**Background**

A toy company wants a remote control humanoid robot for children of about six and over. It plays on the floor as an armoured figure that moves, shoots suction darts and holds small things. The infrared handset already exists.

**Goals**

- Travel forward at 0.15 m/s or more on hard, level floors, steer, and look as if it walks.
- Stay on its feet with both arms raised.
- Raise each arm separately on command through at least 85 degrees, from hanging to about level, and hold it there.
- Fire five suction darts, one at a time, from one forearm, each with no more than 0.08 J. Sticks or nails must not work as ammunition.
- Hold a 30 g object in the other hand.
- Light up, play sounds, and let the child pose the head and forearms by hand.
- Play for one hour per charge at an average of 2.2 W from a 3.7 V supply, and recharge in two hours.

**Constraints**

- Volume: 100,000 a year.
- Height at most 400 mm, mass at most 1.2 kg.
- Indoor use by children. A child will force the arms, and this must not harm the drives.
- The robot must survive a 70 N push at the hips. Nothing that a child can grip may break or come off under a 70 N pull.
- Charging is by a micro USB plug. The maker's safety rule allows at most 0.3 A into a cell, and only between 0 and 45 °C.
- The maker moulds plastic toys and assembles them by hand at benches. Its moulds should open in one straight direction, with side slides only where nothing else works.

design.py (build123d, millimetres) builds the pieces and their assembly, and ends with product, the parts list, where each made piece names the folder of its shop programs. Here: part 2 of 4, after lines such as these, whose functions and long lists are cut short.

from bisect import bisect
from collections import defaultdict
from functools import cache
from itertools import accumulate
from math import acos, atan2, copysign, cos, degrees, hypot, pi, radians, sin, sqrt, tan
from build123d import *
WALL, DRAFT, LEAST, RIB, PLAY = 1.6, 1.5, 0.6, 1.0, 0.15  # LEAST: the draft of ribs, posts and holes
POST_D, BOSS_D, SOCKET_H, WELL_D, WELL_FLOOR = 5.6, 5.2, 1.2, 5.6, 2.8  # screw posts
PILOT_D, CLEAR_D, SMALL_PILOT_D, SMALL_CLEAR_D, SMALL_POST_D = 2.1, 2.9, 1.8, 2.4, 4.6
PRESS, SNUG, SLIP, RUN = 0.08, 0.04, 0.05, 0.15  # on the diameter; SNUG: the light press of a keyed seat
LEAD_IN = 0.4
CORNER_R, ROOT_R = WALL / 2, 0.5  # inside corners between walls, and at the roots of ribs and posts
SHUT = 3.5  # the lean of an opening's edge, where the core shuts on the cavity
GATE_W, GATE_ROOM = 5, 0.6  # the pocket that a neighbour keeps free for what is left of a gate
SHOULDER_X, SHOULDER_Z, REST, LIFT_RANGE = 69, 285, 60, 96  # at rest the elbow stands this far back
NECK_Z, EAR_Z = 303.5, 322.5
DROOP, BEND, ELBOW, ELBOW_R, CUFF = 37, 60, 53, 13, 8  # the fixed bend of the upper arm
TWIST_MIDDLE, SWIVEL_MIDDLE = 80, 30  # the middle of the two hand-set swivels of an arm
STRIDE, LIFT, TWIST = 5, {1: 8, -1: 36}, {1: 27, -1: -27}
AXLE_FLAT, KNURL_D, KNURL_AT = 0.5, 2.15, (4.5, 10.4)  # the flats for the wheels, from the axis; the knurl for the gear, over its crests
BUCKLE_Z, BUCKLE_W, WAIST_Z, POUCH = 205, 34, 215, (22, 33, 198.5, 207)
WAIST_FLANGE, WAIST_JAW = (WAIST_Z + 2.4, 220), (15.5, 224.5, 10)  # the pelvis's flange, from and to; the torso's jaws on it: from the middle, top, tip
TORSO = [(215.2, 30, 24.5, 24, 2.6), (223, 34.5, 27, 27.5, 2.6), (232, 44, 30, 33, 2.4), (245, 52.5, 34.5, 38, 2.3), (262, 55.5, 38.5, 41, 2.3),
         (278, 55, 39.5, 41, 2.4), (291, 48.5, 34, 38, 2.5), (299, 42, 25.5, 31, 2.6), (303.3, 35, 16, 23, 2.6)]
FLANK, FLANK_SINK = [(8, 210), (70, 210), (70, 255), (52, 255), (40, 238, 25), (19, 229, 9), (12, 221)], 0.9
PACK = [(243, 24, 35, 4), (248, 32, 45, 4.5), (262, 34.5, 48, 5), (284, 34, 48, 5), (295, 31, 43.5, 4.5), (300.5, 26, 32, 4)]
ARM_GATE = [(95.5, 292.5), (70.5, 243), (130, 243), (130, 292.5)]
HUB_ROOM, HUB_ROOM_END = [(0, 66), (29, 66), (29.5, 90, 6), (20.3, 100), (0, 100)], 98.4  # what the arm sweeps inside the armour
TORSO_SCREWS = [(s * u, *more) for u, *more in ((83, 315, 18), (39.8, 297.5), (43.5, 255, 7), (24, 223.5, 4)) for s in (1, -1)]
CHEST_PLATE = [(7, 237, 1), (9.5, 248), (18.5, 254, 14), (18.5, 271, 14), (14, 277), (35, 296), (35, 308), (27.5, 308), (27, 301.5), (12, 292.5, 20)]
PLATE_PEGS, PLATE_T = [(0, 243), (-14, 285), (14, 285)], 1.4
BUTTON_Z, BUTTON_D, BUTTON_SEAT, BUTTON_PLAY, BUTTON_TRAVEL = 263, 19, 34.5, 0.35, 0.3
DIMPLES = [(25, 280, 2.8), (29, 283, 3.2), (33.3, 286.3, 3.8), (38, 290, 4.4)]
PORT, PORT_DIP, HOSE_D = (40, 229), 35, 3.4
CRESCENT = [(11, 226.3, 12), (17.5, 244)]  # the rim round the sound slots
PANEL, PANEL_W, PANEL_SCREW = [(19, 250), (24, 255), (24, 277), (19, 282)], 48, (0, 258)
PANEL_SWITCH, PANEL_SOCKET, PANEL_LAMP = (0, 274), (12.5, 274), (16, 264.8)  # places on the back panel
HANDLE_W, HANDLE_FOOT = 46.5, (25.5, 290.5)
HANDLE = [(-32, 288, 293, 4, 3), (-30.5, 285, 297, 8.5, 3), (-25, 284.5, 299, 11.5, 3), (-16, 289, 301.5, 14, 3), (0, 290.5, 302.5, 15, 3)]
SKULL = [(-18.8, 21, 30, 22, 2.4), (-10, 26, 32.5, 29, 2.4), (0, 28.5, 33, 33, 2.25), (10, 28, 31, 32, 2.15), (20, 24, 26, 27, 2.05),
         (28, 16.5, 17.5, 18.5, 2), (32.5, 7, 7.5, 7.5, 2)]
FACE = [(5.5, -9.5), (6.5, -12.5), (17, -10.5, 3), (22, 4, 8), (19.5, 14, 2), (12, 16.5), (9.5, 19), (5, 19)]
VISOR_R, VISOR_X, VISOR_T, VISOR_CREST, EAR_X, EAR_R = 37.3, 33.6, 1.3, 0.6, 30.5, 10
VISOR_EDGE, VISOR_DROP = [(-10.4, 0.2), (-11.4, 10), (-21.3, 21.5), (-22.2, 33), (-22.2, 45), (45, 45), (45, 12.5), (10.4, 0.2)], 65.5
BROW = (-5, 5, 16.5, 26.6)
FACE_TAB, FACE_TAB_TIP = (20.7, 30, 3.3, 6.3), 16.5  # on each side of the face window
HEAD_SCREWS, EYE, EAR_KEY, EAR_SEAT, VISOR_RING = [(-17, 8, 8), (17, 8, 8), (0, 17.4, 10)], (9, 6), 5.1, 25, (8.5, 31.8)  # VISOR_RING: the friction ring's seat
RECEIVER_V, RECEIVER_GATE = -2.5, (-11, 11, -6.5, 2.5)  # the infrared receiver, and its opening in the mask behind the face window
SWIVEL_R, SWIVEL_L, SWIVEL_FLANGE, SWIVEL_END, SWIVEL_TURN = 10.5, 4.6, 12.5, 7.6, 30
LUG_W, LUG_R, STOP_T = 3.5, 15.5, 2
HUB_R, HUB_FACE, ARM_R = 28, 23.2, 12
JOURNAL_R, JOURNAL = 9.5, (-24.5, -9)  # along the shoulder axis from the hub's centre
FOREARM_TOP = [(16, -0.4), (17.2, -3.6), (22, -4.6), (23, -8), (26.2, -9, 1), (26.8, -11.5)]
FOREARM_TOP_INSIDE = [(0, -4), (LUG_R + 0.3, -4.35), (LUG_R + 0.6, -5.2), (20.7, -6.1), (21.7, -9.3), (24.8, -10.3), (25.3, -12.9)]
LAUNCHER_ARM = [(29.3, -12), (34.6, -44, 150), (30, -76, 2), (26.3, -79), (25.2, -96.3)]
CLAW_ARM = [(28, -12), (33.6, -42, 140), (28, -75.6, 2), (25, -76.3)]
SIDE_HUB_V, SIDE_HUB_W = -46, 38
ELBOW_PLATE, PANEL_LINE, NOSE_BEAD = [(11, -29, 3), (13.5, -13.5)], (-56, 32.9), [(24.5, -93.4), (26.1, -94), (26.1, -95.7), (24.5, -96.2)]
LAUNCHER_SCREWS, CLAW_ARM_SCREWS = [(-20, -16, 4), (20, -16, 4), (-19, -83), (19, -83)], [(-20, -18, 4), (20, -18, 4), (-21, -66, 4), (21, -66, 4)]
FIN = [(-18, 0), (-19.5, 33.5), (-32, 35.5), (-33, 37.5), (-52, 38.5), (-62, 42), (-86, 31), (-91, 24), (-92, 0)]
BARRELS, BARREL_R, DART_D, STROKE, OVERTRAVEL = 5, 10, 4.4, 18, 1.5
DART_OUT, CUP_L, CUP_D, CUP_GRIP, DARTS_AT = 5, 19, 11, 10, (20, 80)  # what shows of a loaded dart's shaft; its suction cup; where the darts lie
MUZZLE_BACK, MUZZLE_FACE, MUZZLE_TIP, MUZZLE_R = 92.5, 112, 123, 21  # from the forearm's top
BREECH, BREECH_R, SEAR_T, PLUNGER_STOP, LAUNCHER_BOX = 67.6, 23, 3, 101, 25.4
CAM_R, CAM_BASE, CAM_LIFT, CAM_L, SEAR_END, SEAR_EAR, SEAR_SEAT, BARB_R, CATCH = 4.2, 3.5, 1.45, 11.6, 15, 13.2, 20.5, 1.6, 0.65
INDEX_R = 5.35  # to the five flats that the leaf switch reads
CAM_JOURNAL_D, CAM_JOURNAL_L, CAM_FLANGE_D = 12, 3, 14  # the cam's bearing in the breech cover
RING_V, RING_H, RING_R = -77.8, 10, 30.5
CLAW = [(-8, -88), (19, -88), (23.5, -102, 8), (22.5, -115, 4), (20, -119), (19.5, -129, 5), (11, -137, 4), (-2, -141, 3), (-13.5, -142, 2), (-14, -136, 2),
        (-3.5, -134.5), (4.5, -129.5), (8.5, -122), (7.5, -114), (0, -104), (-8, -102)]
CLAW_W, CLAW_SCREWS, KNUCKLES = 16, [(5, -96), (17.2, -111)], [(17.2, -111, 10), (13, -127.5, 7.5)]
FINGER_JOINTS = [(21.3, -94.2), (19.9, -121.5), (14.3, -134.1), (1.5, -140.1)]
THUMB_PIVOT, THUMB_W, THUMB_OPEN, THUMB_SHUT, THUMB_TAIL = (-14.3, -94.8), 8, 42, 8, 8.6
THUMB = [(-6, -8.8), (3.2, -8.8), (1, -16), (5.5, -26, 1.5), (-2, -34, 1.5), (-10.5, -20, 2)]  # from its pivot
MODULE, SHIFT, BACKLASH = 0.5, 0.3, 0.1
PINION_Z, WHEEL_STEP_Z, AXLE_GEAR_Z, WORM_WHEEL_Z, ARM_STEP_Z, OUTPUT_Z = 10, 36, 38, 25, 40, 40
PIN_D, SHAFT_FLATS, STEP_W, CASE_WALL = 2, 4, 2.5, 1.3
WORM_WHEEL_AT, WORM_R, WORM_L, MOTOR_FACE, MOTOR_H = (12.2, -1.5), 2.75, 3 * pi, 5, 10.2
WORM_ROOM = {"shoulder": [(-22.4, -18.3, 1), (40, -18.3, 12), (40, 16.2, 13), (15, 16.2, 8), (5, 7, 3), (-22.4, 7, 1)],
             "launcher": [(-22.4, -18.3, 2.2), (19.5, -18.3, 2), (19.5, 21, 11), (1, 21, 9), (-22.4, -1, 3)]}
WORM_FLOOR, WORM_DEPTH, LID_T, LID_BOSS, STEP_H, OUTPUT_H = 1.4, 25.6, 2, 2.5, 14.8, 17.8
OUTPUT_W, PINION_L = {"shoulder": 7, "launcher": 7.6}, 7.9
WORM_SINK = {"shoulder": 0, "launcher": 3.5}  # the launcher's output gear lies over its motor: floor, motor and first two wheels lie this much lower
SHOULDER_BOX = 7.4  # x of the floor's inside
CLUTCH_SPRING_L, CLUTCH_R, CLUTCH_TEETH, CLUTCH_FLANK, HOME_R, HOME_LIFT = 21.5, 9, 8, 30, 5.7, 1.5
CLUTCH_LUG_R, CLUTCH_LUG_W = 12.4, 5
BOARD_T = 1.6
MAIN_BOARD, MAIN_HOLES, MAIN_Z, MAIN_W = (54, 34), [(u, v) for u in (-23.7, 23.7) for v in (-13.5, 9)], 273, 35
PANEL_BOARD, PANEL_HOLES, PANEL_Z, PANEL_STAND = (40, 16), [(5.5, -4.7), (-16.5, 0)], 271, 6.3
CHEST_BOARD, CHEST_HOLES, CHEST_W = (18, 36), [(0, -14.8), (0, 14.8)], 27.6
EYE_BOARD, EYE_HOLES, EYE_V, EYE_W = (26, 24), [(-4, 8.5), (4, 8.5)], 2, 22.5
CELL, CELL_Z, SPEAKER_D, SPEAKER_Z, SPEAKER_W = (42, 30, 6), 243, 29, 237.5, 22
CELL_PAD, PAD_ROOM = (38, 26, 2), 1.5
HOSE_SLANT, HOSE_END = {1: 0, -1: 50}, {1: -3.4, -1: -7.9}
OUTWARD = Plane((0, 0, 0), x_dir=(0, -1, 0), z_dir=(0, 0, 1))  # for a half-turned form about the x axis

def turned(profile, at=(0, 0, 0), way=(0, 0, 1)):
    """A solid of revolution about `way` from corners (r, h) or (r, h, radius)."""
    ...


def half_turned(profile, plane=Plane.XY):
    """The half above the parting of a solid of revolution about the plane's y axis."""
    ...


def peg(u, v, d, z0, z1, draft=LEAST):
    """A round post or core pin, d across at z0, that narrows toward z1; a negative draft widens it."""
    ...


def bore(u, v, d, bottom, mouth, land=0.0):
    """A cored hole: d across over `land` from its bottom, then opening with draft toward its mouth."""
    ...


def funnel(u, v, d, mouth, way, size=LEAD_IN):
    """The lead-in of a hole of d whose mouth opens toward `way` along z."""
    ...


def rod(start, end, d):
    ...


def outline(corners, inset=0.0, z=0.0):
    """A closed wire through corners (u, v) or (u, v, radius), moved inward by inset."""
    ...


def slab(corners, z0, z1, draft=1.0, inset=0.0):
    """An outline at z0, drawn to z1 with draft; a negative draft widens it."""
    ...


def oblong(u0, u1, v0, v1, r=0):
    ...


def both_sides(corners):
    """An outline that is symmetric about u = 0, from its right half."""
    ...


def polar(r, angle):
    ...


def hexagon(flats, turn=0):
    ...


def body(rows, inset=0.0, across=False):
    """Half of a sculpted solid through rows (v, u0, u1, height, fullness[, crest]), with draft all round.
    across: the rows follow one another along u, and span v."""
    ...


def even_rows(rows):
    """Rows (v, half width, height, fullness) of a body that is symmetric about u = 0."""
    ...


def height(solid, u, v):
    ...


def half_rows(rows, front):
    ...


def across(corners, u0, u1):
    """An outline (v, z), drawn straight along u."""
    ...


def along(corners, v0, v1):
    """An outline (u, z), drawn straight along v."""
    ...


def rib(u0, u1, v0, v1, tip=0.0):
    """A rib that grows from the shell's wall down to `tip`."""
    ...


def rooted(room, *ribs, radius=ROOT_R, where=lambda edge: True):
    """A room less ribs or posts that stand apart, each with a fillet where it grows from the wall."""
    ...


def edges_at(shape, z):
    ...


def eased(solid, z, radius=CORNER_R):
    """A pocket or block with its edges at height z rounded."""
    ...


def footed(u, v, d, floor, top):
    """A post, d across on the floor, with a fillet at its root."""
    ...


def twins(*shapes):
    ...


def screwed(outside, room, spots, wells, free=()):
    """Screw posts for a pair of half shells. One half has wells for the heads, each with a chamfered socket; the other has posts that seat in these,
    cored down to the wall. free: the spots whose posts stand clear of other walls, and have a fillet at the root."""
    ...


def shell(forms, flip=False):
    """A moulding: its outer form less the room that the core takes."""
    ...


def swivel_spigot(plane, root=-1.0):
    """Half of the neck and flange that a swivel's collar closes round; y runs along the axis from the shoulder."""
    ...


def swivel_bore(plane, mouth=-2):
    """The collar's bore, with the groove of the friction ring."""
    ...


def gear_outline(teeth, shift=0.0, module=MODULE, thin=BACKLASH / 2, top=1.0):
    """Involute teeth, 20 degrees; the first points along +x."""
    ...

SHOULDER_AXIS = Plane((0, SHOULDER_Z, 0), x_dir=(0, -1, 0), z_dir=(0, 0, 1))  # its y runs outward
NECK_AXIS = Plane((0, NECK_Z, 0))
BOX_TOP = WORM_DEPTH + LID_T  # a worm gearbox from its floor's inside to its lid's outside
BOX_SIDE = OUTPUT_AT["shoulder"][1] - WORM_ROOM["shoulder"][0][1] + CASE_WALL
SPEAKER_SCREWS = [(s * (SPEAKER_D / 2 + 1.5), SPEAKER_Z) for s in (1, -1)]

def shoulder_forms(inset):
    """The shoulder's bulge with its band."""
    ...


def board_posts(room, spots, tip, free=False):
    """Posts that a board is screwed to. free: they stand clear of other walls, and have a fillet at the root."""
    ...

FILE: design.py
@cache
def torso_forms(front):
    rows, pack, panel = half_rows(TORSO, front), even_rows(PACK), both_sides(PANEL)
    flanks = lambda grow: twins(slab(FLANK, -1, 60, -0.8, inset=-grow))
    port = Plane((*PORT, 0), x_dir=(*polar(1, -PORT_DIP - 90), 0), z_dir=(0, 0, 1))
    lid, journal = SHOULDER_BOX + BOX_TOP, [SHOULDER_X + x for x in JOURNAL]
    (jaw, jaw_top, jaw_tip), under, over = WAIST_JAW, WAIST_FLANGE[0] - SLIP, WAIST_FLANGE[1] + SLIP
    with BuildPart() as outside:
        add(body(rows))
        if front:
            add([flank - body(rows, FLANK_SINK) for flank in flanks(0)], mode=Mode.SUBTRACT)
        else:
            add(body(pack))
            add((body(rows, -1.2) & slab(both_sides(CRESCENT), 10, 60, 0.8)) - slab(both_sides(CRESCENT), 5, 61, -0.8, inset=2.2))
        add(twins(shoulder_forms(0) - slab(ARM_GATE, -1, 60, -1)))
        add(twins(half_turned([(0, -3), (5.5, -3), (5.2, 3.5), (3.8, 5.5), (0, 5.7)], port)))
        add(swivel_spigot(NECK_AXIS))
        if front:
            add(peg(0, BUTTON_Z, BUTTON_D + 0.4, BUTTON_SEAT - 1, 50, -1), mode=Mode.SUBTRACT)
            add([peg(u, v, 3, 25, 50, 0) for u, v in PLATE_PEGS], mode=Mode.SUBTRACT)
            add([peg(u, v, d, 15, 50, -1) - body(rows, 0.7) for u, v, d in DIMPLES], mode=Mode.SUBTRACT)
        else:
            add(slab(oblong(-LUG_W, LUG_W, NECK_Z + SWIVEL_L + 0.3, NECK_Z + SWIVEL_END), 5, LUG_R, 0.5))
            add(slab(panel, 30, PANEL_W + 1.6, 3, inset=-2.9))
            add(twins(peg(*HANDLE_FOOT, 13.5, 10, HANDLE_W, 2)))
            add(twins(peg(*HANDLE_FOOT, 17, HANDLE_W, 60, -30)), mode=Mode.SUBTRACT)
            add(slab(panel, PANEL_W, 60, -1, inset=-PLAY), mode=Mode.SUBTRACT)
            add(slab(oblong(-20.6, 20.6, PANEL_Z - 8.6, PANEL_Z + 8.6, 3), 42, 60, -1), mode=Mode.SUBTRACT)
            add([peg(*PANEL_SCREW, PILOT_D + 0.05, PANEL_W + 1, 38.7), *twins(peg(*HANDLE_FOOT, CLEAR_D, 40, 60, 0))], mode=Mode.SUBTRACT)
            # sound slots
            add([slab(oblong(-half, half, v - 0.8, v + 0.8, 0.7), SPEAKER_W + 3, 60, -1) for v, half in ((229.5, 5), (233.5, 9), (237.5, 11))], mode=Mode.SUBTRACT)
    with BuildPart() as room:
        add(body(rows, WALL))
        if front:
            add([flank - body(rows, WALL + FLANK_SINK) for flank in flanks(WALL)], mode=Mode.SUBTRACT)
        else:
            add(body(pack, WALL))
            add([eased(slab([(*c, 1.5) for c in panel], 30, PANEL_W - WALL, 3, inset=-0.9), PANEL_W - WALL), *twins(peg(*HANDLE_FOOT, 10.2, 10, HANDLE_W - 2, 2))])
        sweep = half_turned(HUB_ROOM, SHOULDER_AXIS) & slab(oblong(50, HUB_ROOM_END, 240, 330), 0, 40, SHUT)
        add(twins((shoulder_forms(WALL) - slab(ARM_GATE, -1, 60, -1, inset=-WALL)) + sweep))
        # greased bearings of the arms, cradles of the gearboxes and the bay of the cell
        bearings = [rib(u, u + 1.4, foot, 330) - rod((u - 2, SHOULDER_Z, 0), (u + 4, SHOULDER_Z, 0), 2 * JOURNAL_R + 0.2) for u, foot in ((journal[0] + 2.4, 264), (journal[1] - 1.8, 240))]
        bearings.append(rib(lid + 0.4, lid + 0.4 + RIB, SHOULDER_Z - 9, SHOULDER_Z + 9 if front else 310) - rod((lid - 2, SHOULDER_Z, 0), (lid + 4, SHOULDER_Z, 0), 11.3))
        notch = along([(-lid - 0.5, -2), (lid + 0.5, -2), (lid + PLAY, BOX_SIDE + PLAY), (-lid - PLAY, BOX_SIDE + PLAY)], 240, 255)
        seats = twins(rib(CELL[0] / 2 + 4.5, lid + 2.2, 246, 246 + RIB) - notch)
        if front:
            low, high, floor = CELL_Z - CELL[1] / 2 - 0.4, CELL_Z + CELL[1] / 2 + 0.4, SHOULDER_BOX - WORM_FLOOR - 0.3
            side, bed, fence = CELL[0] / 2 + 0.4, BOX_SIDE + CELL[2] + 2 * PAD_ROOM, BOX_SIDE + 1
            corner = [(side, 232), (side + RIB, 232), (side + RIB, high + RIB, CORNER_R + RIB), (13, high + RIB), (13, high), (side, high, CORNER_R)]
            seats += [*(rib(3 - side, side - 3, v, v + RIB, bed) for v in (233.5, 239.5)), peg(0, BUTTON_Z, BUTTON_D + 3.4, BUTTON_SEAT, 60, -1)]
            seats += twins(*(rib(12, side - 3, v, v + RIB, bed) for v in (246, 252.5)), rib(3, 18, low - RIB, low, fence), slab(corner, fence, 60, -LEAST), rib(floor - RIB, floor, 283, 289))
        else:
            ring = peg(0, SPEAKER_Z, SPEAKER_D + 2.8, SPEAKER_W - 2, 60, -LEAST) - peg(0, SPEAKER_Z, SPEAKER_D - 1.6, 0, 61, 0.5)
            add(rooted(room.part, ring, radius=CORNER_R, where=lambda edge: hypot((mid := edge @ 0.5).X, mid.Y - SPEAKER_Z) < SPEAKER_D / 2 and mid.Y < PACK[0][0] + WALL), mode=Mode.REPLACE)
            seats.append(peg(*PANEL_SCREW, POST_D, 39.2, 60, -1))
            add(slab(oblong(-GATE_W / 2, GATE_W / 2, PANEL[-1][1] - 1, PANEL[-1][1] + PLAY + GATE_ROOM), PANEL_W + 1, 44, -SHUT))  # for the back panel's gate
        add(rooted(room.part, *twins(*bearings), *seats), mode=Mode.REPLACE)
        if front:
            add(twins(Pos(*TORSO_SCREWS[2]) * Rot(0, 0, 45) * rib(-5.6, 0, -RIB / 2, RIB / 2, 1)), mode=Mode.SUBTRACT)  # ties the innermost bearing to a screw's post
        # the pelvis's flange slides over a lead-in into notches of the jaws, which keep the torso from rocking on it
        add(rooted(room.part, *twins(rib(jaw, jaw + RIB, WAIST_Z - 1, jaw_top, jaw_tip))), mode=Mode.REPLACE)
        add([slab(oblong(-18.5, 18.5, under, over), 0, 14.5, LEAST), across([(over - 1, jaw_tip), (over + LEAD_IN, jaw_tip), (over - 1, jaw_tip + 1 + LEAD_IN)], -18, 18)])
        add([slab(oblong(-15.2, 15.2, 212, 219), 0, 11.2, 3),
             rod((0, 295, 0), (0, NECK_Z + 12, 0), 2 * (SWIVEL_R - WALL)) & slab(oblong(-20, 20, 290, NECK_Z + 11), -10, 10, SHUT), *twins(port.location * (rod((0, -8, 0), (0, 8, 0), HOSE_D + 0.2) + rod((0, -8, 0), (0, 2, 0), 7)))])
    if front:
        hollow = board_posts(room.part, [(u, BUTTON_Z + v) for u, v in CHEST_HOLES], CHEST_W, free=True)
    else:
        hollow = board_posts(board_posts(room.part, [(u, MAIN_Z + v) for u, v in MAIN_HOLES], MAIN_W + BOARD_T, free=True), SPEAKER_SCREWS, SPEAKER_W - 2)
        hollow = hollow.fuse(peg(0, SPEAKER_Z, SPEAKER_D + 0.3, 10, SPEAKER_W, 0))
    return screwed(outside.part, hollow, TORSO_SCREWS, not front, free=[*TORSO_SCREWS[:2], *TORSO_SCREWS[4:]])


def make_torso_front():
    return shell(torso_forms(True))


def make_torso_back():
    return shell(torso_forms(False), flip=True)


@cache
def chest_plate_forms():
    rows = half_rows(TORSO, True)
    chest = body(rows, -0.1)
    with BuildPart() as outside:
        add(body(rows, -0.1 - PLATE_T))
        add(slab(both_sides(CHEST_PLATE), 0, 60, LEAST, inset=-0.3), mode=Mode.INTERSECT)
        add(peg(0, BUTTON_Z, BUTTON_D + 3, 30, 50, -3), mode=Mode.SUBTRACT)
    with BuildPart() as room:
        add(chest)
        add([peg(u, v, 3 - RUN, height(chest, u, v) - 4, 60, 0) for u, v in PLATE_PEGS], mode=Mode.SUBTRACT)
    return outside.part, room.part


def make_chest_plate():
    return shell(chest_plate_forms())


def make_chest_button():
    """Origin on its flange's seat; its stem stands just clear of the switch."""
    r = BUTTON_D / 2
    with BuildPart() as button:
        add(turned([(0, BUTTON_PLAY - 2.6), (1.5, BUTTON_PLAY - 2.6), (1.7, 6.2), (r - 3, 5.2, 2), (r - 1.7, 3), (r - 1.6, -1.2), (r + 1.6, -1.2), (r + 1.6, 0), (r, 0), (r - 0.15, 4.6), (r - 2.5, 7, 4), (4.6, 7.6), (4.4, 8.2), (0, 8.4)]))
    return button.part


def make_back_panel():
    """Origin on its seat. It carries the board with the switch, the charging socket and the red lamp."""
    with BuildPart() as panel:
        add(slab(both_sides(PANEL), 0, 1.6))
        add([peg(u, PANEL_Z + v, SMALL_POST_D, 0.5, -PANEL_STAND) for u, v in PANEL_HOLES])
        add([peg(u, PANEL_Z + v, SMALL_PILOT_D + 0.05, -PANEL_STAND - 1, 0.6) for u, v in PANEL_HOLES], mode=Mode.SUBTRACT)
        for (u, v), (wide, high) in ((PANEL_SWITCH, (10.6, 7.6)), (PANEL_SOCKET, (11, 8.6))):  # the second takes the body of a USB micro-B plug
            add(slab(oblong(u - wide / 2, u + wide / 2, v - high / 2, v + high / 2, 0.6), -0.1, 2, -3), mode=Mode.SUBTRACT)
        add([peg(*PANEL_LAMP, 2, -0.1, 2, -3), peg(*PANEL_SCREW, CLEAR_D, -1, 2, 0)], mode=Mode.SUBTRACT)
    return panel.part


@cache
def handle_forms():
    rows = [*HANDLE, *((-r[0], *r[1:]) for r in HANDLE[-2::-1])]
    with BuildPart() as outside:
        add(body(rows, across=True))
    with BuildPart() as room:
        add(body(rows, WALL, across=True))
        add(along([(-20.5, -1), (20.5, -1), (17, 7.5, 4), (-17, 7.5, 4)], 280, 310))
        add(twins(peg(*HANDLE_FOOT, POST_D, -1, 20, -LEAST), rib(29, 40, 280, 300)), mode=Mode.SUBTRACT)
        add(twins(peg(*HANDLE_FOOT, PILOT_D + 0.05, 0, 8.7)))
    return outside.part, room.part


def make_handle():
    return shell(handle_forms())


# ---------------------------------------------------------------- head

CHIN_TOP = -8

@cache
def head_forms(front):
    rows, face, floor = half_rows(SKULL, front), both_sides(FACE), NECK_Z - EAR_Z
    chin = [(-6.3, floor + 0.8), (6.3, floor + 0.8), (5.2, CHIN_TOP + 0.5), (-5.2, CHIN_TOP + 0.5)]
    with BuildPart() as outside:
        add(body(rows))
        if front:
            add((body(rows, -1.7) & slab(face, 4, 60, 0.8, inset=-3.6)) - slab(face, -1, 60, -0.8, inset=0.2))
            add(slab(chin, 20, 37.5, 3))
            add(slab(oblong(-3, 3, floor + 3, CHIN_TOP - 2.5, 1), 36.7, 39, -10), mode=Mode.SUBTRACT)
            add(slab(oblong(*BROW, 0.8), 15, 40, 1) & Solid.make_sphere(VISOR_R - VISOR_T - 0.5))
            # the wall behind the window is the mask of the eyes
            add(twins(slab([(EYE[0] - 5, EYE[1] - 2, 1), (EYE[0] + 4.5, EYE[1] - 1, 1), (EYE[0] + 4.5, EYE[1] + 3, 1), (EYE[0] - 5, EYE[1] + 1.5, 1)], 25, 50, -1)), mode=Mode.SUBTRACT)
            add(slab(oblong(*RECEIVER_GATE, 2), 25, 50, -1), mode=Mode.SUBTRACT)
            add([tab & slab(face, -1, 60, -0.8, inset=0.2) for tab in twins(slab(oblong(*FACE_TAB), FACE_TAB_TIP, 30, -SHUT, inset=-0.2))], mode=Mode.SUBTRACT)
        else:
            add(slab(oblong(-6, 6, 5.8, 8.85), 28, VISOR_R - 1.4, 1))  # the raised visor rests here
        add(half_turned([(0, -EAR_X), (EAR_R - 0.5, -EAR_X + 0.4), (EAR_R + 0.5, -22), (EAR_R + 0.5, 22), (EAR_R - 0.5, EAR_X - 0.4), (0, EAR_X)], OUTWARD))
    with BuildPart() as room:
        add(body(rows, WALL))
        add(half_turned([(0, 1.9 - EAR_X), (EAR_R - 2.1, 2.1 - EAR_X), (EAR_R - 1.1, -22), (EAR_R - 1.1, 22), (EAR_R - 2.1, EAR_X - 2.1), (0, EAR_X - 1.9)], OUTWARD))
        add([rib(-14, 14, floor - 1, floor + SWIVEL_L - 0.5), *twins(rib(EAR_SEAT + 0.5, EAR_SEAT + 1.9, -4.5, 4.5))], mode=Mode.SUBTRACT)
        if front:
            add(slab(oblong(-3.4, 3.4, floor + SWIVEL_L + 0.4, CHIN_TOP - 1.6), 20, 35))
        else:
            # stops of the neck
            reach = LUG_R * sin(radians(SWIVEL_TURN)) + LUG_W * cos(radians(SWIVEL_TURN))
            add(twins(rib(reach + 0.03, reach + STOP_T, floor, floor + SWIVEL_END, 9.5)), mode=Mode.SUBTRACT)
        add([swivel_bore(Plane((0, floor, 0))), *twins(across(hexagon(EAR_KEY + 0.15), EAR_SEAT, 33))])
    hollow = board_posts(room.part, [(u, EYE_V + v) for u, v in EYE_HOLES], EYE_W) if front else room.part
    return screwed(outside.part, hollow, HEAD_SCREWS, not front)


def make_head_front():
    return shell(head_forms(True))


def make_head_back():
    return shell(head_forms(False), flip=True)


@cache
def face_window_forms():
    """A tab on each side finds a slot in the mask; the gate lies at the tip of one, inside the head."""
    rows = half_rows(SKULL, True)
    with BuildPart() as outside:
        add(body(rows, -1.4))
        add(slab(both_sides(FACE), 0, 60, 0.6, inset=-0.2), mode=Mode.INTERSECT)
        add(slab([(-6.5, -21), (6.5, -21), (4.9, CHIN_TOP + 0.1), (-4.9, CHIN_TOP + 0.1)], 20, 60, -1), mode=Mode.SUBTRACT)
        add(slab(oblong(*BROW, 0.8), 20, 60, -1), mode=Mode.SUBTRACT)
    return outside.part, body(rows, -0.12).cut(*twins(slab(oblong(*FACE_TAB), FACE_TAB_TIP, 30, -SHUT)))


def make_face_window():
    return shell(face_window_forms())


def dome(inset):
    """Half an egg about the ear axis."""
    with BuildPart() as egg:
        with BuildSketch():
            Ellipse(VISOR_X - inset, VISOR_R - inset)
            split(bisect_by=Plane.ZX)
        revolve(axis=Axis.X, revolution_arc=180)
    return egg.part


def visor_pivots(reach):
    """Each lug's hole, and the seat in which a friction ring is squeezed onto the ear cap's hub."""
    (d, floor), mouth = VISOR_RING, EAR_X + 2.9
    hole = [(0, EAR_X - 0.1), (3 + RUN / 2, EAR_X - 0.1), (3 + RUN / 2, floor), (d / 2, floor), (d / 2, mouth), (d / 2 + LEAD_IN, mouth + LEAD_IN), (d / 2 + LEAD_IN, reach), (0, reach)]
    return twins(turned(hole, way=(1, 0, 0)))


def make_visor():
    """As raised: x along the ear axis, z up."""
    between_lugs = slab(oblong(-EAR_X - 0.1, EAR_X + 0.1, -45, 45), -11, 45, 0.5)
    with BuildPart() as visor:
        add(dome(0))
        add(dome(-VISOR_CREST) & slab(both_sides([(19, -45), (13, 45)]), 0, 50, 1))
        add(across(VISOR_EDGE, -40, 40), mode=Mode.INTERSECT)
        add(dome(VISOR_T) & between_lugs, mode=Mode.SUBTRACT)
        add([disc - between_lugs for disc in twins(turned([(0, EAR_X - 1), (EAR_R + 0.5, EAR_X - 1), (EAR_R + 0.5, EAR_X + 3.1), (0, EAR_X + 3.3)], way=(1, 0, 0)))])
        add(visor_pivots(40), mode=Mode.SUBTRACT)
    return visor.part


def make_ear_cap():
    """Its hexagon is cemented into the head, free of strain; its hub is the visor's pivot. Origin on the head's side."""
    key = EAR_SEAT + 0.3 - EAR_X
    with BuildPart() as cap:
        add(turned([(0, 0), (2.97, 0), (3.02, 3.3), (4.4, 3.3), (4.5, 4.3), (EAR_R - 2, 4.3), (EAR_R - 1.8, 3.3), (EAR_R, 3.3), (EAR_R - 0.3, 5), (7.5, 7), (6.3, 7), (6, 6.3), (4.6, 6.3),
                    (4.2, 7.4), (0, 7.8)]))
        add([slab(hexagon(EAR_KEY), 0, key + 0.3, LEAST), slab(hexagon(EAR_KEY), key + 0.3, key, 45, inset=(-key - 0.3) * tan(radians(LEAST)))])
        add(peg(0, 0, 2.6, key - 1, 5.6), mode=Mode.SUBTRACT)
    return cap.part


# ---------------------------------------------------------------- shoulder hubs and upper arms

CAM_SEAT = BOX_TOP + LID_BOSS + 0.2  # in a worm gearbox
PLATE_X, PLATE_L, DOG_L, COLLAR_L, RATCHET_H = -1.6, 4.2, 5, 3, 1.4  # PLATE_X: the clutch plate's face, from the hub's centre
HUB_SCREWS, ARM_SCREWS = [(8, 16), (-1.2, -17)], [(33, 0), (46, 0)]


ARM_ROOT = Plane((HUB_FACE + 0.15, 0, 0), x_dir=(0, 1, 0), z_dir=(0, 0, 1))  # its y runs to the hub's centre


def lug_reach(angle):
    """How far the leading corner of a swivel's lug stands from the axis, along the parting, at this angle to it."""
    return LUG_R * abs(cos(radians(angle))) + LUG_W * sin(radians(angle)) + 0.02


def swivel_lug(plane, side):
    return plane.location * slab(oblong(*sorted((side * 10, side * LUG_R)), SWIVEL_L + 0.3, SWIVEL_END), 0, LUG_W, 0.5)


@cache
def shoulder_hub_forms(wells):
    """The silver dome in the armour: x along the shoulder axis, origin at its centre."""
    (start, back), shaft_end = JOURNAL, SHOULDER_BOX + SHAFT_START + SHAFT_L["shoulder"] - SHOULDER_X
    socket = Rot(0, 0, -DROOP)
    collar = Plane(socket * ARM_ROOT.location)
    low, high = lug_reach(TWIST_MIDDLE - SWIVEL_TURN), -lug_reach(TWIST_MIDDLE + SWIVEL_TURN)
    with BuildPart() as outside:
        add(half_turned([(0, start - 0.3), (JOURNAL_R + 2.5, start), (JOURNAL_R + 2.5, start + 1.9), (JOURNAL_R, start + 2), (JOURNAL_R, back), (23.5, back + 0.7), (HUB_R, 0),
                         (HUB_R - 0.05, HUB_R - 0.05, HUB_R - 0.2), (0, HUB_R)], OUTWARD))
        add(socket * slab(oblong(HUB_FACE, 40, -30, 30), -1, 40, -LEAST), mode=Mode.SUBTRACT)
    with BuildPart() as room:
        add(half_turned([(0, start - 2), (JOURNAL_R - WALL, start - 2), (JOURNAL_R - WALL, back + WALL), (22.4, back + WALL + 0.7), (HUB_R - WALL, 0.4),
                         (HUB_R - WALL - 0.05, HUB_R - WALL - 0.05, HUB_R - WALL - 0.6), (0, HUB_R - WALL)], OUTWARD))
        # the keyed seat of the clutch plate, the shaft's end stop, the collar and the stops of the upper arm
        add([rib(PLATE_X - 3, PLATE_X - 1.4, -30, 30), rib(shaft_end + 0.45, shaft_end + 0.45 + RIB, -3, HUB_SCREWS[0][1] - 2)], mode=Mode.SUBTRACT)
        add([collar.location * wall for wall in (rib(-30, 30, -8, SWIVEL_L - 0.4), rib(low, low + STOP_T, 3, SWIVEL_END, 7), rib(high - STOP_T, high, 3, SWIVEL_END, 10.2))], mode=Mode.SUBTRACT)
        add([rod((PLATE_X - PLATE_L, 0, 0), (PLATE_X, 0, 0), 2 * CLUTCH_R + 0.3), swivel_bore(collar, 0),
             slab(oblong(PLATE_X - PLATE_L, PLATE_X, -CLUTCH_LUG_R - 0.3, CLUTCH_LUG_R + 0.3), 0, CLUTCH_LUG_W / 2 + 0.1, 0)])
    return screwed(outside.part, room.part, HUB_SCREWS, wells)


def make_shoulder_hub_a():
    return shell(shoulder_hub_forms(False))


def make_shoulder_hub_b():
    return shell(shoulder_hub_forms(True), flip=True)


def elbow_form(r):
    """Half of the bend between the upper arm's two straights."""
    run = ELBOW_R * tan(radians(BEND / 2))
    section = Face(Wire([Edge.make_three_point_arc((0, r, 0), (0, 0, r), (0, -r, 0)), Edge.make_line((0, -r, 0), (0, r, 0))]))
    return Pos(ELBOW - run, 0) * Solid.revolve(section, BEND, Axis((0, -ELBOW_R, 0), (0, 0, -1)))


CUFF_END = Pos(ELBOW, 0) * Rot(0, 0, -BEND) * Pos(CUFF, 0)  # x runs down the forearm


@cache
def upper_arm_forms(wells):
    """x from the hub's centre toward the elbow, which bends toward -y. Each end is the spigot of a swivel."""
    run = ELBOW_R * tan(radians(BEND / 2))
    cuff, inner, neck, root = Plane(CUFF_END * OUTWARD.location), ARM_R - WALL, SWIVEL_R - WALL, ARM_ROOT.origin.X
    with BuildPart() as outside:
        add(half_turned([(0, root - 0.15), (15.5, root + 0.15), (15.4, root + 1.1), (12.6, 32, 22), (ARM_R, ELBOW - run), (0, ELBOW - run)], OUTWARD))
        add(elbow_form(ARM_R))
        add(half_turned([(0, run - CUFF), (ARM_R, run - CUFF), (ARM_R + 0.05, -0.1), (0, 0.2)], cuff))
        add([swivel_spigot(ARM_ROOT, -0.5), swivel_lug(ARM_ROOT, 1), swivel_spigot(cuff, -0.3), swivel_lug(cuff, -1)])
    with BuildPart() as room:
        add(half_turned([(0, 12), (neck, 12), (neck, root + WALL), (12.9, root + WALL + 0.4), (11, 32), (inner, ELBOW - run), (0, ELBOW - run)], OUTWARD))
        # a full wall behind the cuff's shoulder carries the forearm's spigot
        add(rooted(elbow_form(inner), half_turned([(0, -WALL), (ARM_R, -WALL - 0.3), (ARM_R, 0), (0, 0)], cuff), radius=CORNER_R))
        add(half_turned(oblong(0, neck, -2 * WALL, 12), cuff))
    return screwed(outside.part, room.part, ARM_SCREWS, wells)


def make_left_upper_arm_front():
    return shell(upper_arm_forms(False))


def make_left_upper_arm_back():
    return shell(upper_arm_forms(True), flip=True)


def make_right_upper_arm_front():
    return shell(upper_arm_forms(False), flip=True)


def make_right_upper_arm_back():
    return shell(upper_arm_forms(True))


def arm_frames(side):
    """Places of the hub, the upper arm and the forearm; side is 1 on the left."""
    hand = 90 - 90 * side
    hub = Pos(side * SHOULDER_X, 0, SHOULDER_Z) * Rot(REST - LIFT[side], 0, 0) * Rot(0, 0, hand) * Plane.XZ.location
    upper = hub * Rot(0, 0, -DROOP) * Rot(-side * (TWIST_MIDDLE + TWIST[side]), 0, 0)
    return hub, upper, upper * CUFF_END * Rot(side * SWIVEL_MIDDLE, 0, 0) * Rot(0, 0, 90) * Rot(0, hand, 0)


# ---------------------------------------------------------------- forearms

def hose_inlet(side, out):
    """A point on the hose's way through the outer hub."""
    u, v = polar(out, -HOSE_SLANT[side])
    return side * (SIDE_HUB_W - 1 + u), SIDE_HUB_V + v, 0


def forearm_forms(profile, side, front):
    """What both forearms share: barrel, collar, side hubs and the swivel's stops. The hose enters the outer hub."""
    end = profile[-1][1] - (1.2 if side > 0 else 0.75)
    inner = [(c[0] - WALL, c[1] + lift, *c[2:]) for c, lift in zip(profile, (-WALL, 0, 1, 1, WALL) if side < 0 else (-WALL, 0, 1.2, WALL))]
    sideways = Plane(Pos(0, SIDE_HUB_V) * OUTWARD.location)
    w, clear, turned_back = SIDE_HUB_W, SWIVEL_FLANGE + 0.4, radians(SWIVEL_MIDDLE + SWIVEL_TURN)
    reach = (clear - LUG_W * cos(turned_back)) / tan(turned_back) - LUG_W * sin(turned_back) - 0.03
    stop = (clear, 30, LUG_W + 0.02) if front else (reach - STOP_T, reach, clear)
    with BuildPart() as outside:
        add(half_turned([(0, -0.05), *FOREARM_TOP, *profile, (0, end)]))
        if side > 0 and not front:  # the panel line ends at the side hubs
            v, r = PANEL_LINE
            add(half_turned([(r - 1.1, v), (r + 2, v - 3), (r + 2, v + 3)]), mode=Mode.SUBTRACT)
        add(twins(half_turned([(0, 25), (11, 25), (10.5, w - 3.3), (8.9, w - 1.3), (7, w - 1.1), (6.7, w - 0.4), (0, w)], sideways)))
        add(slab(oblong(-3.5, 3.5, -10.5, -3, 1), 0, 25.5, 3))
        if not front:
            add(half_turned([(0, profile[0][1]), *((c[0] + 0.8, *c[1:]) for c in profile), (0, end)]) & slab(both_sides(ELBOW_PLATE), 10, 60, 0.8))
        if side < 0:
            add(half_turned(NOSE_BEAD))
    with BuildPart() as room:
        add(half_turned([*FOREARM_TOP_INSIDE, *inner, (0, end + WALL)]))
        add(twins(half_turned([(0, 25), (9.4, 25), (8.9, w - 3.9), (7.6, w - 2.7), (0, w - 2)], sideways)))
        add(rib(*sorted(side * u for u in stop[:2]), -SWIVEL_END - 0.2, -3, stop[2]), mode=Mode.SUBTRACT)
        add([swivel_bore(Plane((0, 0, 0), x_dir=(-1, 0, 0), z_dir=(0, 0, 1))), rod(hose_inlet(side, -6), hose_inlet(side, 6), HOSE_D + 0.2)])
    return outside.part, room.part


FIN_WINDOW_SEAT = Pos(0, (FIN[5][0] + FIN[6][0]) / 2, (FIN[5][1] + FIN[6][1]) / 2) * Rot(degrees(atan2(FIN[5][1] - FIN[6][1], FIN[5][0] - FIN[6][0])), 0, 0)
FIN_WINDOW = [(2.2, -10.5), (4, -5), (4, 10.5), (-4, 10.5), (-4, -5), (-2.2, -10.5)]


@cache
def launcher_arm_forms(front):
    barrel, hollow = forearm_forms(LAUNCHER_ARM, -1, front)
    fin = both_sides([(4.5, -93), (7.3, -78), (7.3, -17)])
    floor, lid, stout = LAUNCHER_BOX - WORM_SINK["launcher"] - WORM_FLOOR, LAUNCHER_BOX + BOX_TOP, RIB + 0.2
    gate_room = slab(oblong(-2, 2, -BREECH - 4, -BREECH + 2), 0, BREECH_R + 0.9)  # for what is left of the barrel block's gate
    ring = lambda s, r: rib(-40, 40, -s - stout, -s) - rod((0, -s + 2, 0), (0, -s - 4, 0), 2 * r)
    with BuildPart() as outside:
        add(barrel)
        if front:
            add(slab(fin, 0, 50, DRAFT) & across(FIN, -10, 10))
            add(twins(turned([(0, 25), (3.4, 25), (3.2, 35, 2.5), (0, 35.2)], (9, SIDE_HUB_V, 0))))
            add(FIN_WINDOW_SEAT * slab(FIN_WINDOW, -0.8, 1, -30, inset=0.5), mode=Mode.SUBTRACT)
    with BuildPart() as room:
        add(hollow)
        # cradle of the gearbox, seats of the breech and the muzzle
        case = Plane.XZ.offset(20) * slab([(u, v if front else -v, *r) for u, v, *r in WORM_ROOM["launcher"]], 0, 40, 0, inset=-CASE_WALL - PLAY)
        low, high = case.bounding_box().min.X, case.bounding_box().max.X
        case += along([(low - 0.1, -1), (high + 0.1, -1), (high, 9), (low, 1.8 if front else 9)], -60, -20)
        ribs = [rib(-40, 40, -LAUNCHER_BOX - 3 - stout, -LAUNCHER_BOX - 3) - case, ring(BREECH + 0.2, BREECH_R + PLAY) - gate_room,
                rib(-9, 9, -floor + 0.4, -floor + 0.4 + stout, 12), rib(-9, 9, -lid - 0.4 - RIB, -lid - 0.4) - rod((0, -lid + 2, 0), (0, -lid - 4, 0), 11.3)]
        add(rooted(room.part, *ribs, radius=WALL / 4), mode=Mode.REPLACE)
        if front:
            channel = slab(fin, 0, 50, DRAFT, inset=WALL) & Solid.extrude(Plane.YZ.offset(-10) * Face(outline(FIN, 2.1)), (20, 0, 0))
            channel = channel.fillet(CORNER_R, channel.edges().filter_by(lambda edge: abs((edge @ 0.5).X) > 1 and abs((edge % 0.5).Y) > 0.3 and (edge @ 0.5).Z > 10))
            mouth = slab(oblong(-10, 10, -100, 0), 0, BREECH_R + 1, 0)
            add([rooted(channel - mouth, *ribs, radius=WALL / 4, where=lambda edge: (edge @ 0.5).Z > BREECH_R + 1.01), (channel & mouth).cut(*ribs)])
        add(rooted(room.part, ring(MUZZLE_BACK - 1.6, MUZZLE_R - 0.5), radius=WALL / 4, where=lambda edge: (edge @ 0.5).Y > 1 - MUZZLE_BACK), mode=Mode.REPLACE)
        add(rib(-0.8, 0.8, -MUZZLE_BACK - 3, -MUZZLE_BACK + 1, MUZZLE_R + 0.4), mode=Mode.SUBTRACT)
        add(rod((0, -MUZZLE_BACK, 0), (0, -100, 0), 2 * (MUZZLE_R + PLAY)))
    return screwed(outside.part, room.part, LAUNCHER_SCREWS, not front, free=LAUNCHER_SCREWS[2:] if front else ())


def make_launcher_arm_front():
    return shell(launcher_arm_forms(True))


def make_launcher_arm_back():
    return shell(launcher_arm_forms(False), flip=True)


def make_fin_window():
    with BuildPart() as window:
        add(slab(FIN_WINDOW, 0.8, 0, 30, inset=0.1))
        add(slab(FIN_WINDOW, 0.8, 2, 35, inset=0.1))
    return window.part


WRIST, WRIST_LAMP = (5.5, 7, 8), -13  # the claw's stem: its middle, half width and half depth


@cache
def claw_arm_forms(front):
    barrel, hollow = forearm_forms(CLAW_ARM, 1, front)
    u, half, deep = WRIST
    with BuildPart() as room:
        add(hollow)
        add([slab(oblong(u - half - PLAY, u + half + PLAY, -82, -72), 0, deep + PLAY), rod((WRIST_LAMP, -72, 0), (WRIST_LAMP, -82, 0), 3.1)])
    return screwed(barrel, room.part, CLAW_ARM_SCREWS, not front)


def make_claw_arm_front():
    return shell(claw_arm_forms(True))


def make_claw_arm_back():
    return shell(claw_arm_forms(False), flip=True)


# ---------------------------------------------------------------- claw

def make_wrist_ring():
    """z runs down the forearm; the claw's stem passes through it."""
    u, half, deep = WRIST
    r, h = RING_R, RING_H
    with BuildPart() as ring:
        add(turned([(r - 4.4, 0), (r - 2.6, 0), (r - 2.6, 0.4), (r - 0.2, 0.6), (r - 0.3, 3), (r - 0.8, 3.4), (r - 1, h, 3.2), (0, h), (0, h - 1.6), (r - 4.6, h - 1.6, 1.5)]))
        add(twins(slab(oblong(r - 4.3, r - 3, -4, 4), 0.3, -1.65)))  # these bear on the forearm's end
        add(slab(oblong(u - half - 3.2, u + half + 3.2, -deep - 3.2, deep + 3.2, 0.5), h - 1.7, h + 1, -1), mode=Mode.SUBTRACT)
    return ring.part


def bevelled(corners, z0, z1, inset=0.0):
    """A drafted block with a bevel round its top."""
    edge = z1 - copysign(1.8, z1 - z0)
    return slab(corners, z0, edge, inset=inset) + slab(corners, edge, z1, 40, inset + abs(edge - z0) * tan(radians(1)))


@cache
def claw_forms(front):
    u, half, deep = WRIST
    pivot, swing = THUMB_PIVOT, radians((THUMB_OPEN + THUMB_SHUT) / 2)
    gap, ring = THUMB_TAIL * sin(swing) + 1.5 * cos(swing) + 0.02, RING_V - RING_H
    ear = [(pivot[0] - 5.5, pivot[1] - 5.5, 5.4), (-6, pivot[1] - 5.5), (-6, pivot[1] + 5.5), (pivot[0] - 5.5, pivot[1] + 5.5, 5.4)]
    with BuildPart() as outside:
        add(slab(CLAW, 0, CLAW_W / 2))
        add(bevelled(CLAW, 4, CLAW_W, 0.55))  # a step parts the fingers
        add([peg(a, b, d, CLAW_W - 2.5, CLAW_W + 1, 3) for a, b, d in KNUCKLES])
        add([peg(*joint, 1.4, 0, CLAW_W, -2) for joint in FINGER_JOINTS], mode=Mode.SUBTRACT)
        add(slab(ear, 0, THUMB_W))
        # the stem; its flange lies inside the forearm, its shoulder in the wrist ring
        add([slab(oblong(u - half, u + half, -90, -74), 0, deep), *(slab(oblong(u - half - 3, u + half + 3, *ends), 0, deep + 3, LEAST) for ends in ((-74.8, -72.6), (ring - 1, ring + 1.6)))])
        add([peg(a, b, d - 4, CLAW_W + 0.5, 20, -10) for a, b, d in KNUCKLES if front or (a, b) not in CLAW_SCREWS], mode=Mode.SUBTRACT)
    with BuildPart() as room:
        add(slab(CLAW, 0, CLAW_W - WALL, inset=2))
        add(slab(oblong(u - half + WALL, u + half - WALL, -92, -70), 0, deep - WALL))
        add([slab(oblong(-24, CLAW[0][0] - 0.05, pivot[1] - 8, pivot[1] + 6.5), 0, THUMB_W - 2.2, LEAST), slab(oblong(-9, -4, pivot[1] - gap, pivot[1] + gap), 0, 3.3, 0)])
        if front:
            a, b = CLAW_SCREWS[1]
            add([peg(*pivot, POST_D - 0.2, -1, 20, -LEAST), rib(a + 1.6, a + 6, b - 2.1, b + 2.1)], mode=Mode.SUBTRACT)
    solid, hollow = screwed(outside.part, room.part, CLAW_SCREWS, not front)
    if front:  # the thumb turns on this half's post
        return solid.fuse(peg(*pivot, POST_D - 0.18, 0, 2.2 - THUMB_W)), hollow.fuse(peg(*pivot, PILOT_D + 0.1, -7, 5))
    return solid.cut(peg(*pivot, CLEAR_D, 4, 10, 0)), hollow


def make_claw_front():
    return shell(claw_forms(True))


def make_claw_back():
    return shell(claw_forms(False), flip=True)


def make_thumb():
    """Origin on its pivot. The tail stops it in the palm's window."""
    eye, neck = THUMB_W - 2.4, [(-4, -2), (4, -2), (2.8, -10), (-5.8, -10)]
    with BuildPart() as thumb:
        add([bevelled(THUMB, 0, THUMB_W), bevelled(THUMB, 0, -THUMB_W)])
        add([peg(0, 0, 10.6, 0, eye - 1, 1), peg(0, 0, 10.6, 0, -eye - 0.15, 1), slab(neck, 0, 2), slab(neck, 0, -2)])
        add(Rot(0, 0, (THUMB_OPEN - THUMB_SHUT) / 2) * slab(oblong(3, THUMB_TAIL, -1.5, 1.5), -3, 3, 0))
        add([slab(THUMB, THUMB_W - WALL, -THUMB_W - 1, -LEAST, inset=2.6), bore(0, 0, POST_D - 0.05, -eye - 0.3, eye)], mode=Mode.SUBTRACT)
    return thumb.part


# ---------------------------------------------------------------- launcher: z runs down the forearm from its top

BARREL_ANGLES = [90 + k * 360 / BARRELS for k in range(BARRELS)]
COVER_SCREWS = [polar(18.7, BARREL_ANGLES[k] + 180 / BARRELS) for k in (0, 2, 4)]
MUZZLE_LAMP = polar(17.5, BARREL_ANGLES[1] + 180 / BARRELS)
SPRING_SEAT = BREECH + 1.6
SEAR_BACK, COVER_T = BREECH - SEAR_T - 0.3, 1.4


def make_muzzle():
    r, back, face = MUZZLE_R, MUZZLE_BACK, MUZZLE_FACE
    with BuildPart() as muzzle:
        add(turned([(r - 1.7, back), (r + 2.3, back), (r + 2.25, back + 1.7), (r, back + 1.7), (r - 0.6, face - 2, 2), (r - 3, face - 1.5), (r - 3.3, face), (0, face),
                    (0, face - 1.6), (r - 4.6, face - 1.6), (r - 4.4, face - 3.2), (r - 2.3, face - 3.6)]))
        for u, v in (polar(BARREL_R, a) for a in BARREL_ANGLES):
            add([peg(u, v, 7.4, face - 1, MUZZLE_TIP), peg(u, v, 6.8, PLUNGER_STOP, face - 1, -LEAST)])
            add(bore(u, v, DART_D + 0.2, PLUNGER_STOP - 0.1, MUZZLE_TIP + 1), mode=Mode.SUBTRACT)
        add([slab(oblong(-1.1, 1.1, *sorted((s * (r + 0.2), s * (r + 4)))), back - 1, back + 2, 0) for s in (1, -1)], mode=Mode.SUBTRACT)
        Hole(CLEAR_D / 2, depth=MUZZLE_TIP)
    return muzzle.part


def barb_funnels():
    return [funnel(*polar(BARREL_R, angle), 2 * BARB_R + 0.2, BREECH, -1, 0.6) for angle in BARREL_ANGLES]


def make_barrel_block():
    """Tubes for the plungers and their springs. The sears slide between the ribs on its back, whose steps stop them both ways; a funnel leads each dart's barb out."""
    shoulder, back, top = SEAR_END + CAM_LIFT + 0.3, BREECH + 0.5, PLUNGER_STOP + 1.5
    guide = [(8, 3.65), (SEAR_EAR, 3.65), (SEAR_EAR, 5), (shoulder, 5), (shoulder, 1.7), (21, 1.7), (21, 2.8), (shoulder + RIB, 2.8, 0.6), (shoulder + RIB, 6, 0.6), (SEAR_EAR - RIB, 6, 0.6),
             (SEAR_EAR - RIB, 4.8, 0.6), (8, 4.8)]
    turns = [Rot(0, 0, angle) for angle in BARREL_ANGLES]
    ways = [turn * slab([*guide[:6], *((u, -v) for u, v in guide[5::-1])], back, SEAR_BACK, 0, inset=-0.1) for turn in turns]
    with BuildPart() as block:
        add([peg(0, 0, 16.4, top, back, -LEAST), *(turn * peg(BARREL_R, 0, 9.1, top, back, -LEAST) for turn in turns)])
        fillet(block.edges().filter_by(lambda edge: edge.geom_type == GeomType.BSPLINE and edge.length > 20), ROOT_R)
        add([peg(0, 0, 2 * BREECH_R, BREECH, SPRING_SEAT, 1), footed(0, 0, 5, top, MUZZLE_FACE - 1.6)])
        fillet(edges_at(block.part, SPRING_SEAT).filter_by(lambda edge: edge.length < BREECH_R * pi), 0.4)
        add(turned([(SEAR_SEAT, back), (SEAR_SEAT + 0.05, SEAR_BACK), (SEAR_SEAT + 1.4, SEAR_BACK), (SEAR_SEAT + 1.5, back)]))
        add([turn * slab([(u, s * v, *r) for u, v, *r in guide], back, SEAR_BACK, 0) for turn in turns for s in (1, -1)])
        # the ribs' roots are rounded, but for the sides that the sears run on
        fillet(edges_at(block.part, BREECH).filter_by(lambda edge: edge.length < 2 * pi * (BREECH_R - 0.1) and not any(way.is_inside(edge @ 0.5) for way in ways)), 0.4)
        add([form for turn in turns for form in (turn * bore(BARREL_R, 0, 6.5, SPRING_SEAT, PLUNGER_STOP + 2), turn * peg(BARREL_R, 0, 2 * BARB_R + 0.2, BREECH - 0.1, SPRING_SEAT + 1, 0))], mode=Mode.SUBTRACT)
        add(barb_funnels(), mode=Mode.SUBTRACT)
        add([post for u, v in COVER_SCREWS for post in (peg(u, v, SMALL_POST_D, back, SEAR_BACK), footed(u, v, SMALL_POST_D, SPRING_SEAT, BREECH + 4.5))])
        add([peg(u, v, SMALL_PILOT_D + 0.05, SEAR_BACK - 0.1, BREECH + 5) for u, v in COVER_SCREWS], mode=Mode.SUBTRACT)
        add([peg(0, 0, PILOT_D + 0.1, MUZZLE_FACE, PLUNGER_STOP - 1), eased(slab([(*polar(6.7, a + 180 / BARRELS), 1.4) for a in BARREL_ANGLES], BREECH - 1, PLUNGER_STOP, LEAST), PLUNGER_STOP),
             peg(*MUZZLE_LAMP, 3 + 2 * SLIP, BREECH - 0.1, SPRING_SEAT + 1, 0)], mode=Mode.SUBTRACT)
    return block.part


def make_breech_cover():
    """Shuts the sears in. Its hub is the cam's bearing, so that a sear can't push the cam aside."""
    mouth = SEAR_BACK - CAM_JOURNAL_L
    with BuildPart() as cover:
        with BuildSketch(Plane.XY.offset(SEAR_BACK)):
            Circle(SEAR_SEAT + 1.4)
            with Locations(*(polar(BARREL_R, a) for a in BARREL_ANGLES), MUZZLE_LAMP):
                Circle(2.2, mode=Mode.SUBTRACT)
            with Locations(*COVER_SCREWS):
                Circle(SMALL_CLEAR_D / 2, mode=Mode.SUBTRACT)
        extrude(amount=-COVER_T)
        add(footed(0, 0, CAM_FLANGE_D, SEAR_BACK - COVER_T, mouth))
        add([bore(0, 0, CAM_JOURNAL_D + RUN, SEAR_BACK, mouth, COVER_T), funnel(0, 0, CAM_JOURNAL_D + RUN, mouth, -1, 0.3)], mode=Mode.SUBTRACT)
    return cover.part


PLUNGER_HEAD = 2


def make_plunger():
    """A ring on the spring, from the face that meets the muzzle. A dart's tail passes through it and its shoulder pushes it back. Nothing latches the plunger itself:
    a thin rod slips through it, and a thick one can't reach the sear."""
    hole, end = BARB_R + 0.1, SPRING_SEAT + STROKE + OVERTRAVEL - PLUNGER_STOP
    with BuildPart() as plunger:
        add(turned([(hole, 0), (3.2, 0), (3.2, -PLUNGER_HEAD), (2.6, -PLUNGER_HEAD), (2.5, end), (hole + 0.4, end), (hole + 0.1, end + 0.4), (hole, -PLUNGER_HEAD)]))
    return plunger.part


DART_BARB = BREECH - SEAR_T  # a loaded dart's barb lies behind its sear
DART_TAIL, DART_SHOULDER, DART_CUP = 2.6, PLUNGER_STOP - STROKE - DART_BARB, MUZZLE_TIP + DART_OUT - DART_BARB  # from the barb's face

def make_dart():
    """Along x from the barb's face. The sear drops into its neck."""
    r, neck, nose = DART_D / 2, BARB_R - CATCH - 0.05, DART_CUP + CUP_GRIP
    with BuildPart() as dart:
        add(turned([(0, -DART_TAIL), (0.5, -DART_TAIL), (BARB_R, -0.6), (BARB_R, 0), (neck, 0), (neck, SEAR_T + 1), (BARB_R, SEAR_T + 1.7), (BARB_R, DART_SHOULDER), (r, DART_SHOULDER),
                    (r, DART_CUP + 2), (r - 0.7, DART_CUP + 2.7), (r - 0.7, nose - 2.5), (r, nose - 2.5), (r, nose - 0.8), (r - 0.8, nose), (0, nose)], way=(1, 0, 0)))
    return dart.part


DART_IN_CUP = Pos(0, 0, -DART_CUP) * Rot(0, -90, 0)


def cup_form():
    r = CUP_D / 2
    return turned([(0, 0), (3.1, 0), (3.3, CUP_L - 5.5, 2), (r, CUP_L - 0.8), (r, CUP_L), (r - 0.7, CUP_L), (2, CUP_L - 4.5, 2), (0, CUP_L - 4.5)])


def make_dart_cup():
    """The suction cup, moulded over the knob on the dart's nose."""
    with BuildPart() as cup:
        add(cup_form())
        add(DART_IN_CUP * make_dart(), mode=Mode.SUBTRACT)
    return cup.part


def make_sear():
    """Along x from the cam's axis; the cam pushes it outward, off the dart's barb. Its ears keep it from going further in."""
    nose, edge, window = CAM_R + 0.1, BARREL_R + BARB_R - CATCH, 2 * BARB_R + CAM_LIFT - 0.4
    side = [(nose, 1.7, 1.65), (5.8, 1.7), (7, 3.5), (SEAR_EAR, 3.5), (SEAR_EAR, 4.8), (SEAR_END + 0.2, 4.8)]
    with BuildPart() as sear:
        with BuildSketch():
            add(Face(outline([*side, *((u, -v, *r) for u, v, *r in reversed(side))])))
            with Locations((edge - window / 2, 0)):
                RectangleRounded(window, 3.9, 1.6, mode=Mode.SUBTRACT)
        extrude(amount=SEAR_T)
        add(peg(edge - 1.7, 0, 3.2, SEAR_T - 1.5, SEAR_T + 0.1, -20), mode=Mode.SUBTRACT)  # leads the barb in
    return sear.part


# ---------------------------------------------------------------- gears

def pinion_outline():
    return gear_outline(PINION_Z, SHIFT, top=0.9)


def step_gear(teeth, small):
    """A wheel and the pinion of the next stage in one; it turns free on a pin."""
    with BuildPart() as gear:
        extrude(gear_outline(teeth, -SHIFT), STEP_W, dir=(0, 0, 1))
        extrude(Pos(0, 0, STEP_W) * pinion_outline(), small, dir=(0, 0, 1))
        add(bore(0, 0, PIN_D + 0.1, STEP_W + small, -1, 6), mode=Mode.SUBTRACT)
    return gear.part


def make_wheel_step_gear():
    return step_gear(WHEEL_STEP_Z, 3.5)


def make_arm_step_gear():
    return step_gear(ARM_STEP_Z, PINION_L)


def make_launcher_step_gear():
    """Its pinion stands on a drafted foot, which lifts it over the motor."""
    top = STEP_W + WORM_SINK["launcher"] + PINION_L
    foot = top - 0.3 - PINION_L
    with BuildPart() as gear:
        extrude(gear_outline(ARM_STEP_Z, -SHIFT), STEP_W, dir=(0, 0, 1))
        loft([Pos(0, 0, STEP_W) * gear_outline(PINION_Z, SHIFT + 0.15, thin=-0.05, top=0.9), Pos(0, 0, foot) * pinion_outline()], ruled=True)
        extrude(Pos(0, 0, foot) * pinion_outline(), PINION_L, dir=(0, 0, 1))
        add(peg(0, 0, 3.8, top - 0.3, top, 10))
        add(bore(0, 0, PIN_D + 0.1, top, -1, 6), mode=Mode.SUBTRACT)
    return gear.part


def make_motor_pinion():
    with BuildPart() as pinion:
        extrude(pinion_outline(), 4, dir=(0, 0, 1))
        Hole((PIN_D - SNUG) / 2)
    return pinion.part


def make_axle_gear():
    """It slips over the axle's plain end and is pressed on its knurl; its hub reaches to the case's floor."""
    with BuildPart() as gear:
        extrude(gear_outline(AXLE_GEAR_Z, -SHIFT), 3, dir=(0, 0, 1))
        add(peg(0, 0, 4.6, 1, -6.3))
        add(bore(0, 0, KNURL_D - PRESS, 3, -7, 5), mode=Mode.SUBTRACT)
    return gear.part


def make_worm_wheel():
    """Origin in the worm's plane."""
    top = STEP_H + STEP_W + 0.2 - MOTOR_H
    with BuildPart() as gear:
        extrude(Pos(0, 0, -1.5) * gear_outline(WORM_WHEEL_Z, thin=0.08), 3, dir=(0, 0, 1))
        add(peg(0, 0, 6.6, 1, top - 3.2))
        extrude(Pos(0, 0, top - 3.2) * pinion_outline(), 3.2, dir=(0, 0, 1))
        add(bore(0, 0, PIN_D + 0.1, top, -2, 5), mode=Mode.SUBTRACT)
    return gear.part


SHAFT_START = OUTPUT_H + 4.5


def output_gear(width):
    """Its journal runs in the lid and holds the hexagon shaft; behind, it runs on a pin, whose end takes its float."""
    top, seat = WORM_DEPTH - OUTPUT_H - 0.8, SHAFT_START - OUTPUT_H
    with BuildPart() as gear:
        extrude(Pos(0, 0, top - width) * gear_outline(OUTPUT_Z, -SHIFT), width, dir=(0, 0, 1))
        add(peg(0, 0, 15.4, -1, top - 2.6, 1), mode=Mode.SUBTRACT)
        add([peg(0, 0, 8, top + 0.5, CAM_SEAT - OUTPUT_H), peg(0, 0, 9.5, top - 1, top + 0.6, 0), peg(0, 0, 7.6, top - 1, top - 4, 1), peg(0, 0, 4.6, top - 1, 0)])
        add([slab(hexagon(SHAFT_FLATS - PRESS), seat, seat + 4, 0), slab(hexagon(SHAFT_FLATS - PRESS), seat + 4, seat + 10, -LEAST)], mode=Mode.SUBTRACT)
        Hole((PIN_D + 0.1) / 2)
    return gear.part


def make_shoulder_output_gear():
    return output_gear(OUTPUT_W["shoulder"])


def make_launcher_output_gear():
    return output_gear(OUTPUT_W["launcher"])


def lobe(r, lift, nose, z0, z1):
    """A circle with two straight flanks that rise to a round nose on +x; it widens from z0 toward z1."""
    flank = degrees(acos((r - nose) / (r + lift - nose)))
    return [peg(0, 0, 2 * r, z0, z1, -LEAST), slab([(0, 0), polar(r - 0.02, -flank), (r / cos(radians(flank)), 0, nose), polar(r - 0.02, flank)], z0, z1, -LEAST)]


CAM_FLANGE = SEAR_BACK - CAM_JOURNAL_L - 0.3 - LAUNCHER_BOX - CAM_SEAT


def make_cam():
    """Its one lobe trips the sears in turn, and clears both for 10 degrees each side of the place between two. Five flats behind the flange let the leaf switch open
    at just these places, so the controller stops it there after every shot. Its journal runs in the breech cover, close behind the sears. Both ends have a lead-in."""
    tip, corner = CAM_R + CAM_LIFT, INDEX_R / cos(pi / BARRELS)
    index = [(*polar(corner, (k + 0.5) * 360 / BARRELS), 0.7) for k in range(BARRELS)]
    with BuildPart() as cam:
        add(lobe(CAM_BASE, tip - CAM_BASE, 0.7, CAM_L, CAM_FLANGE - 0.5))
        add(turned([(0, 0), (tip + 1, 0), (tip + 1, CAM_L - 1.8), (CAM_R - 0.2, CAM_L), (0, CAM_L)]), mode=Mode.INTERSECT)
        add([slab(index, 0.5, CAM_FLANGE - 0.5, -LEAST), slab(index, 0.5, 0, 42), peg(0, 0, CAM_FLANGE_D, CAM_FLANGE - 1.3, CAM_FLANGE)])
        add(peg(0, 0, CAM_JOURNAL_D, CAM_FLANGE, CAM_FLANGE + CAM_JOURNAL_L))
        add([slab(hexagon(SHAFT_FLATS - PRESS), CAM_L - 1.4, CAM_L - 5.4, 0), slab(hexagon(SHAFT_FLATS - PRESS), CAM_L - 5.4, -1, -LEAST)], mode=Mode.SUBTRACT)
    return cam.part
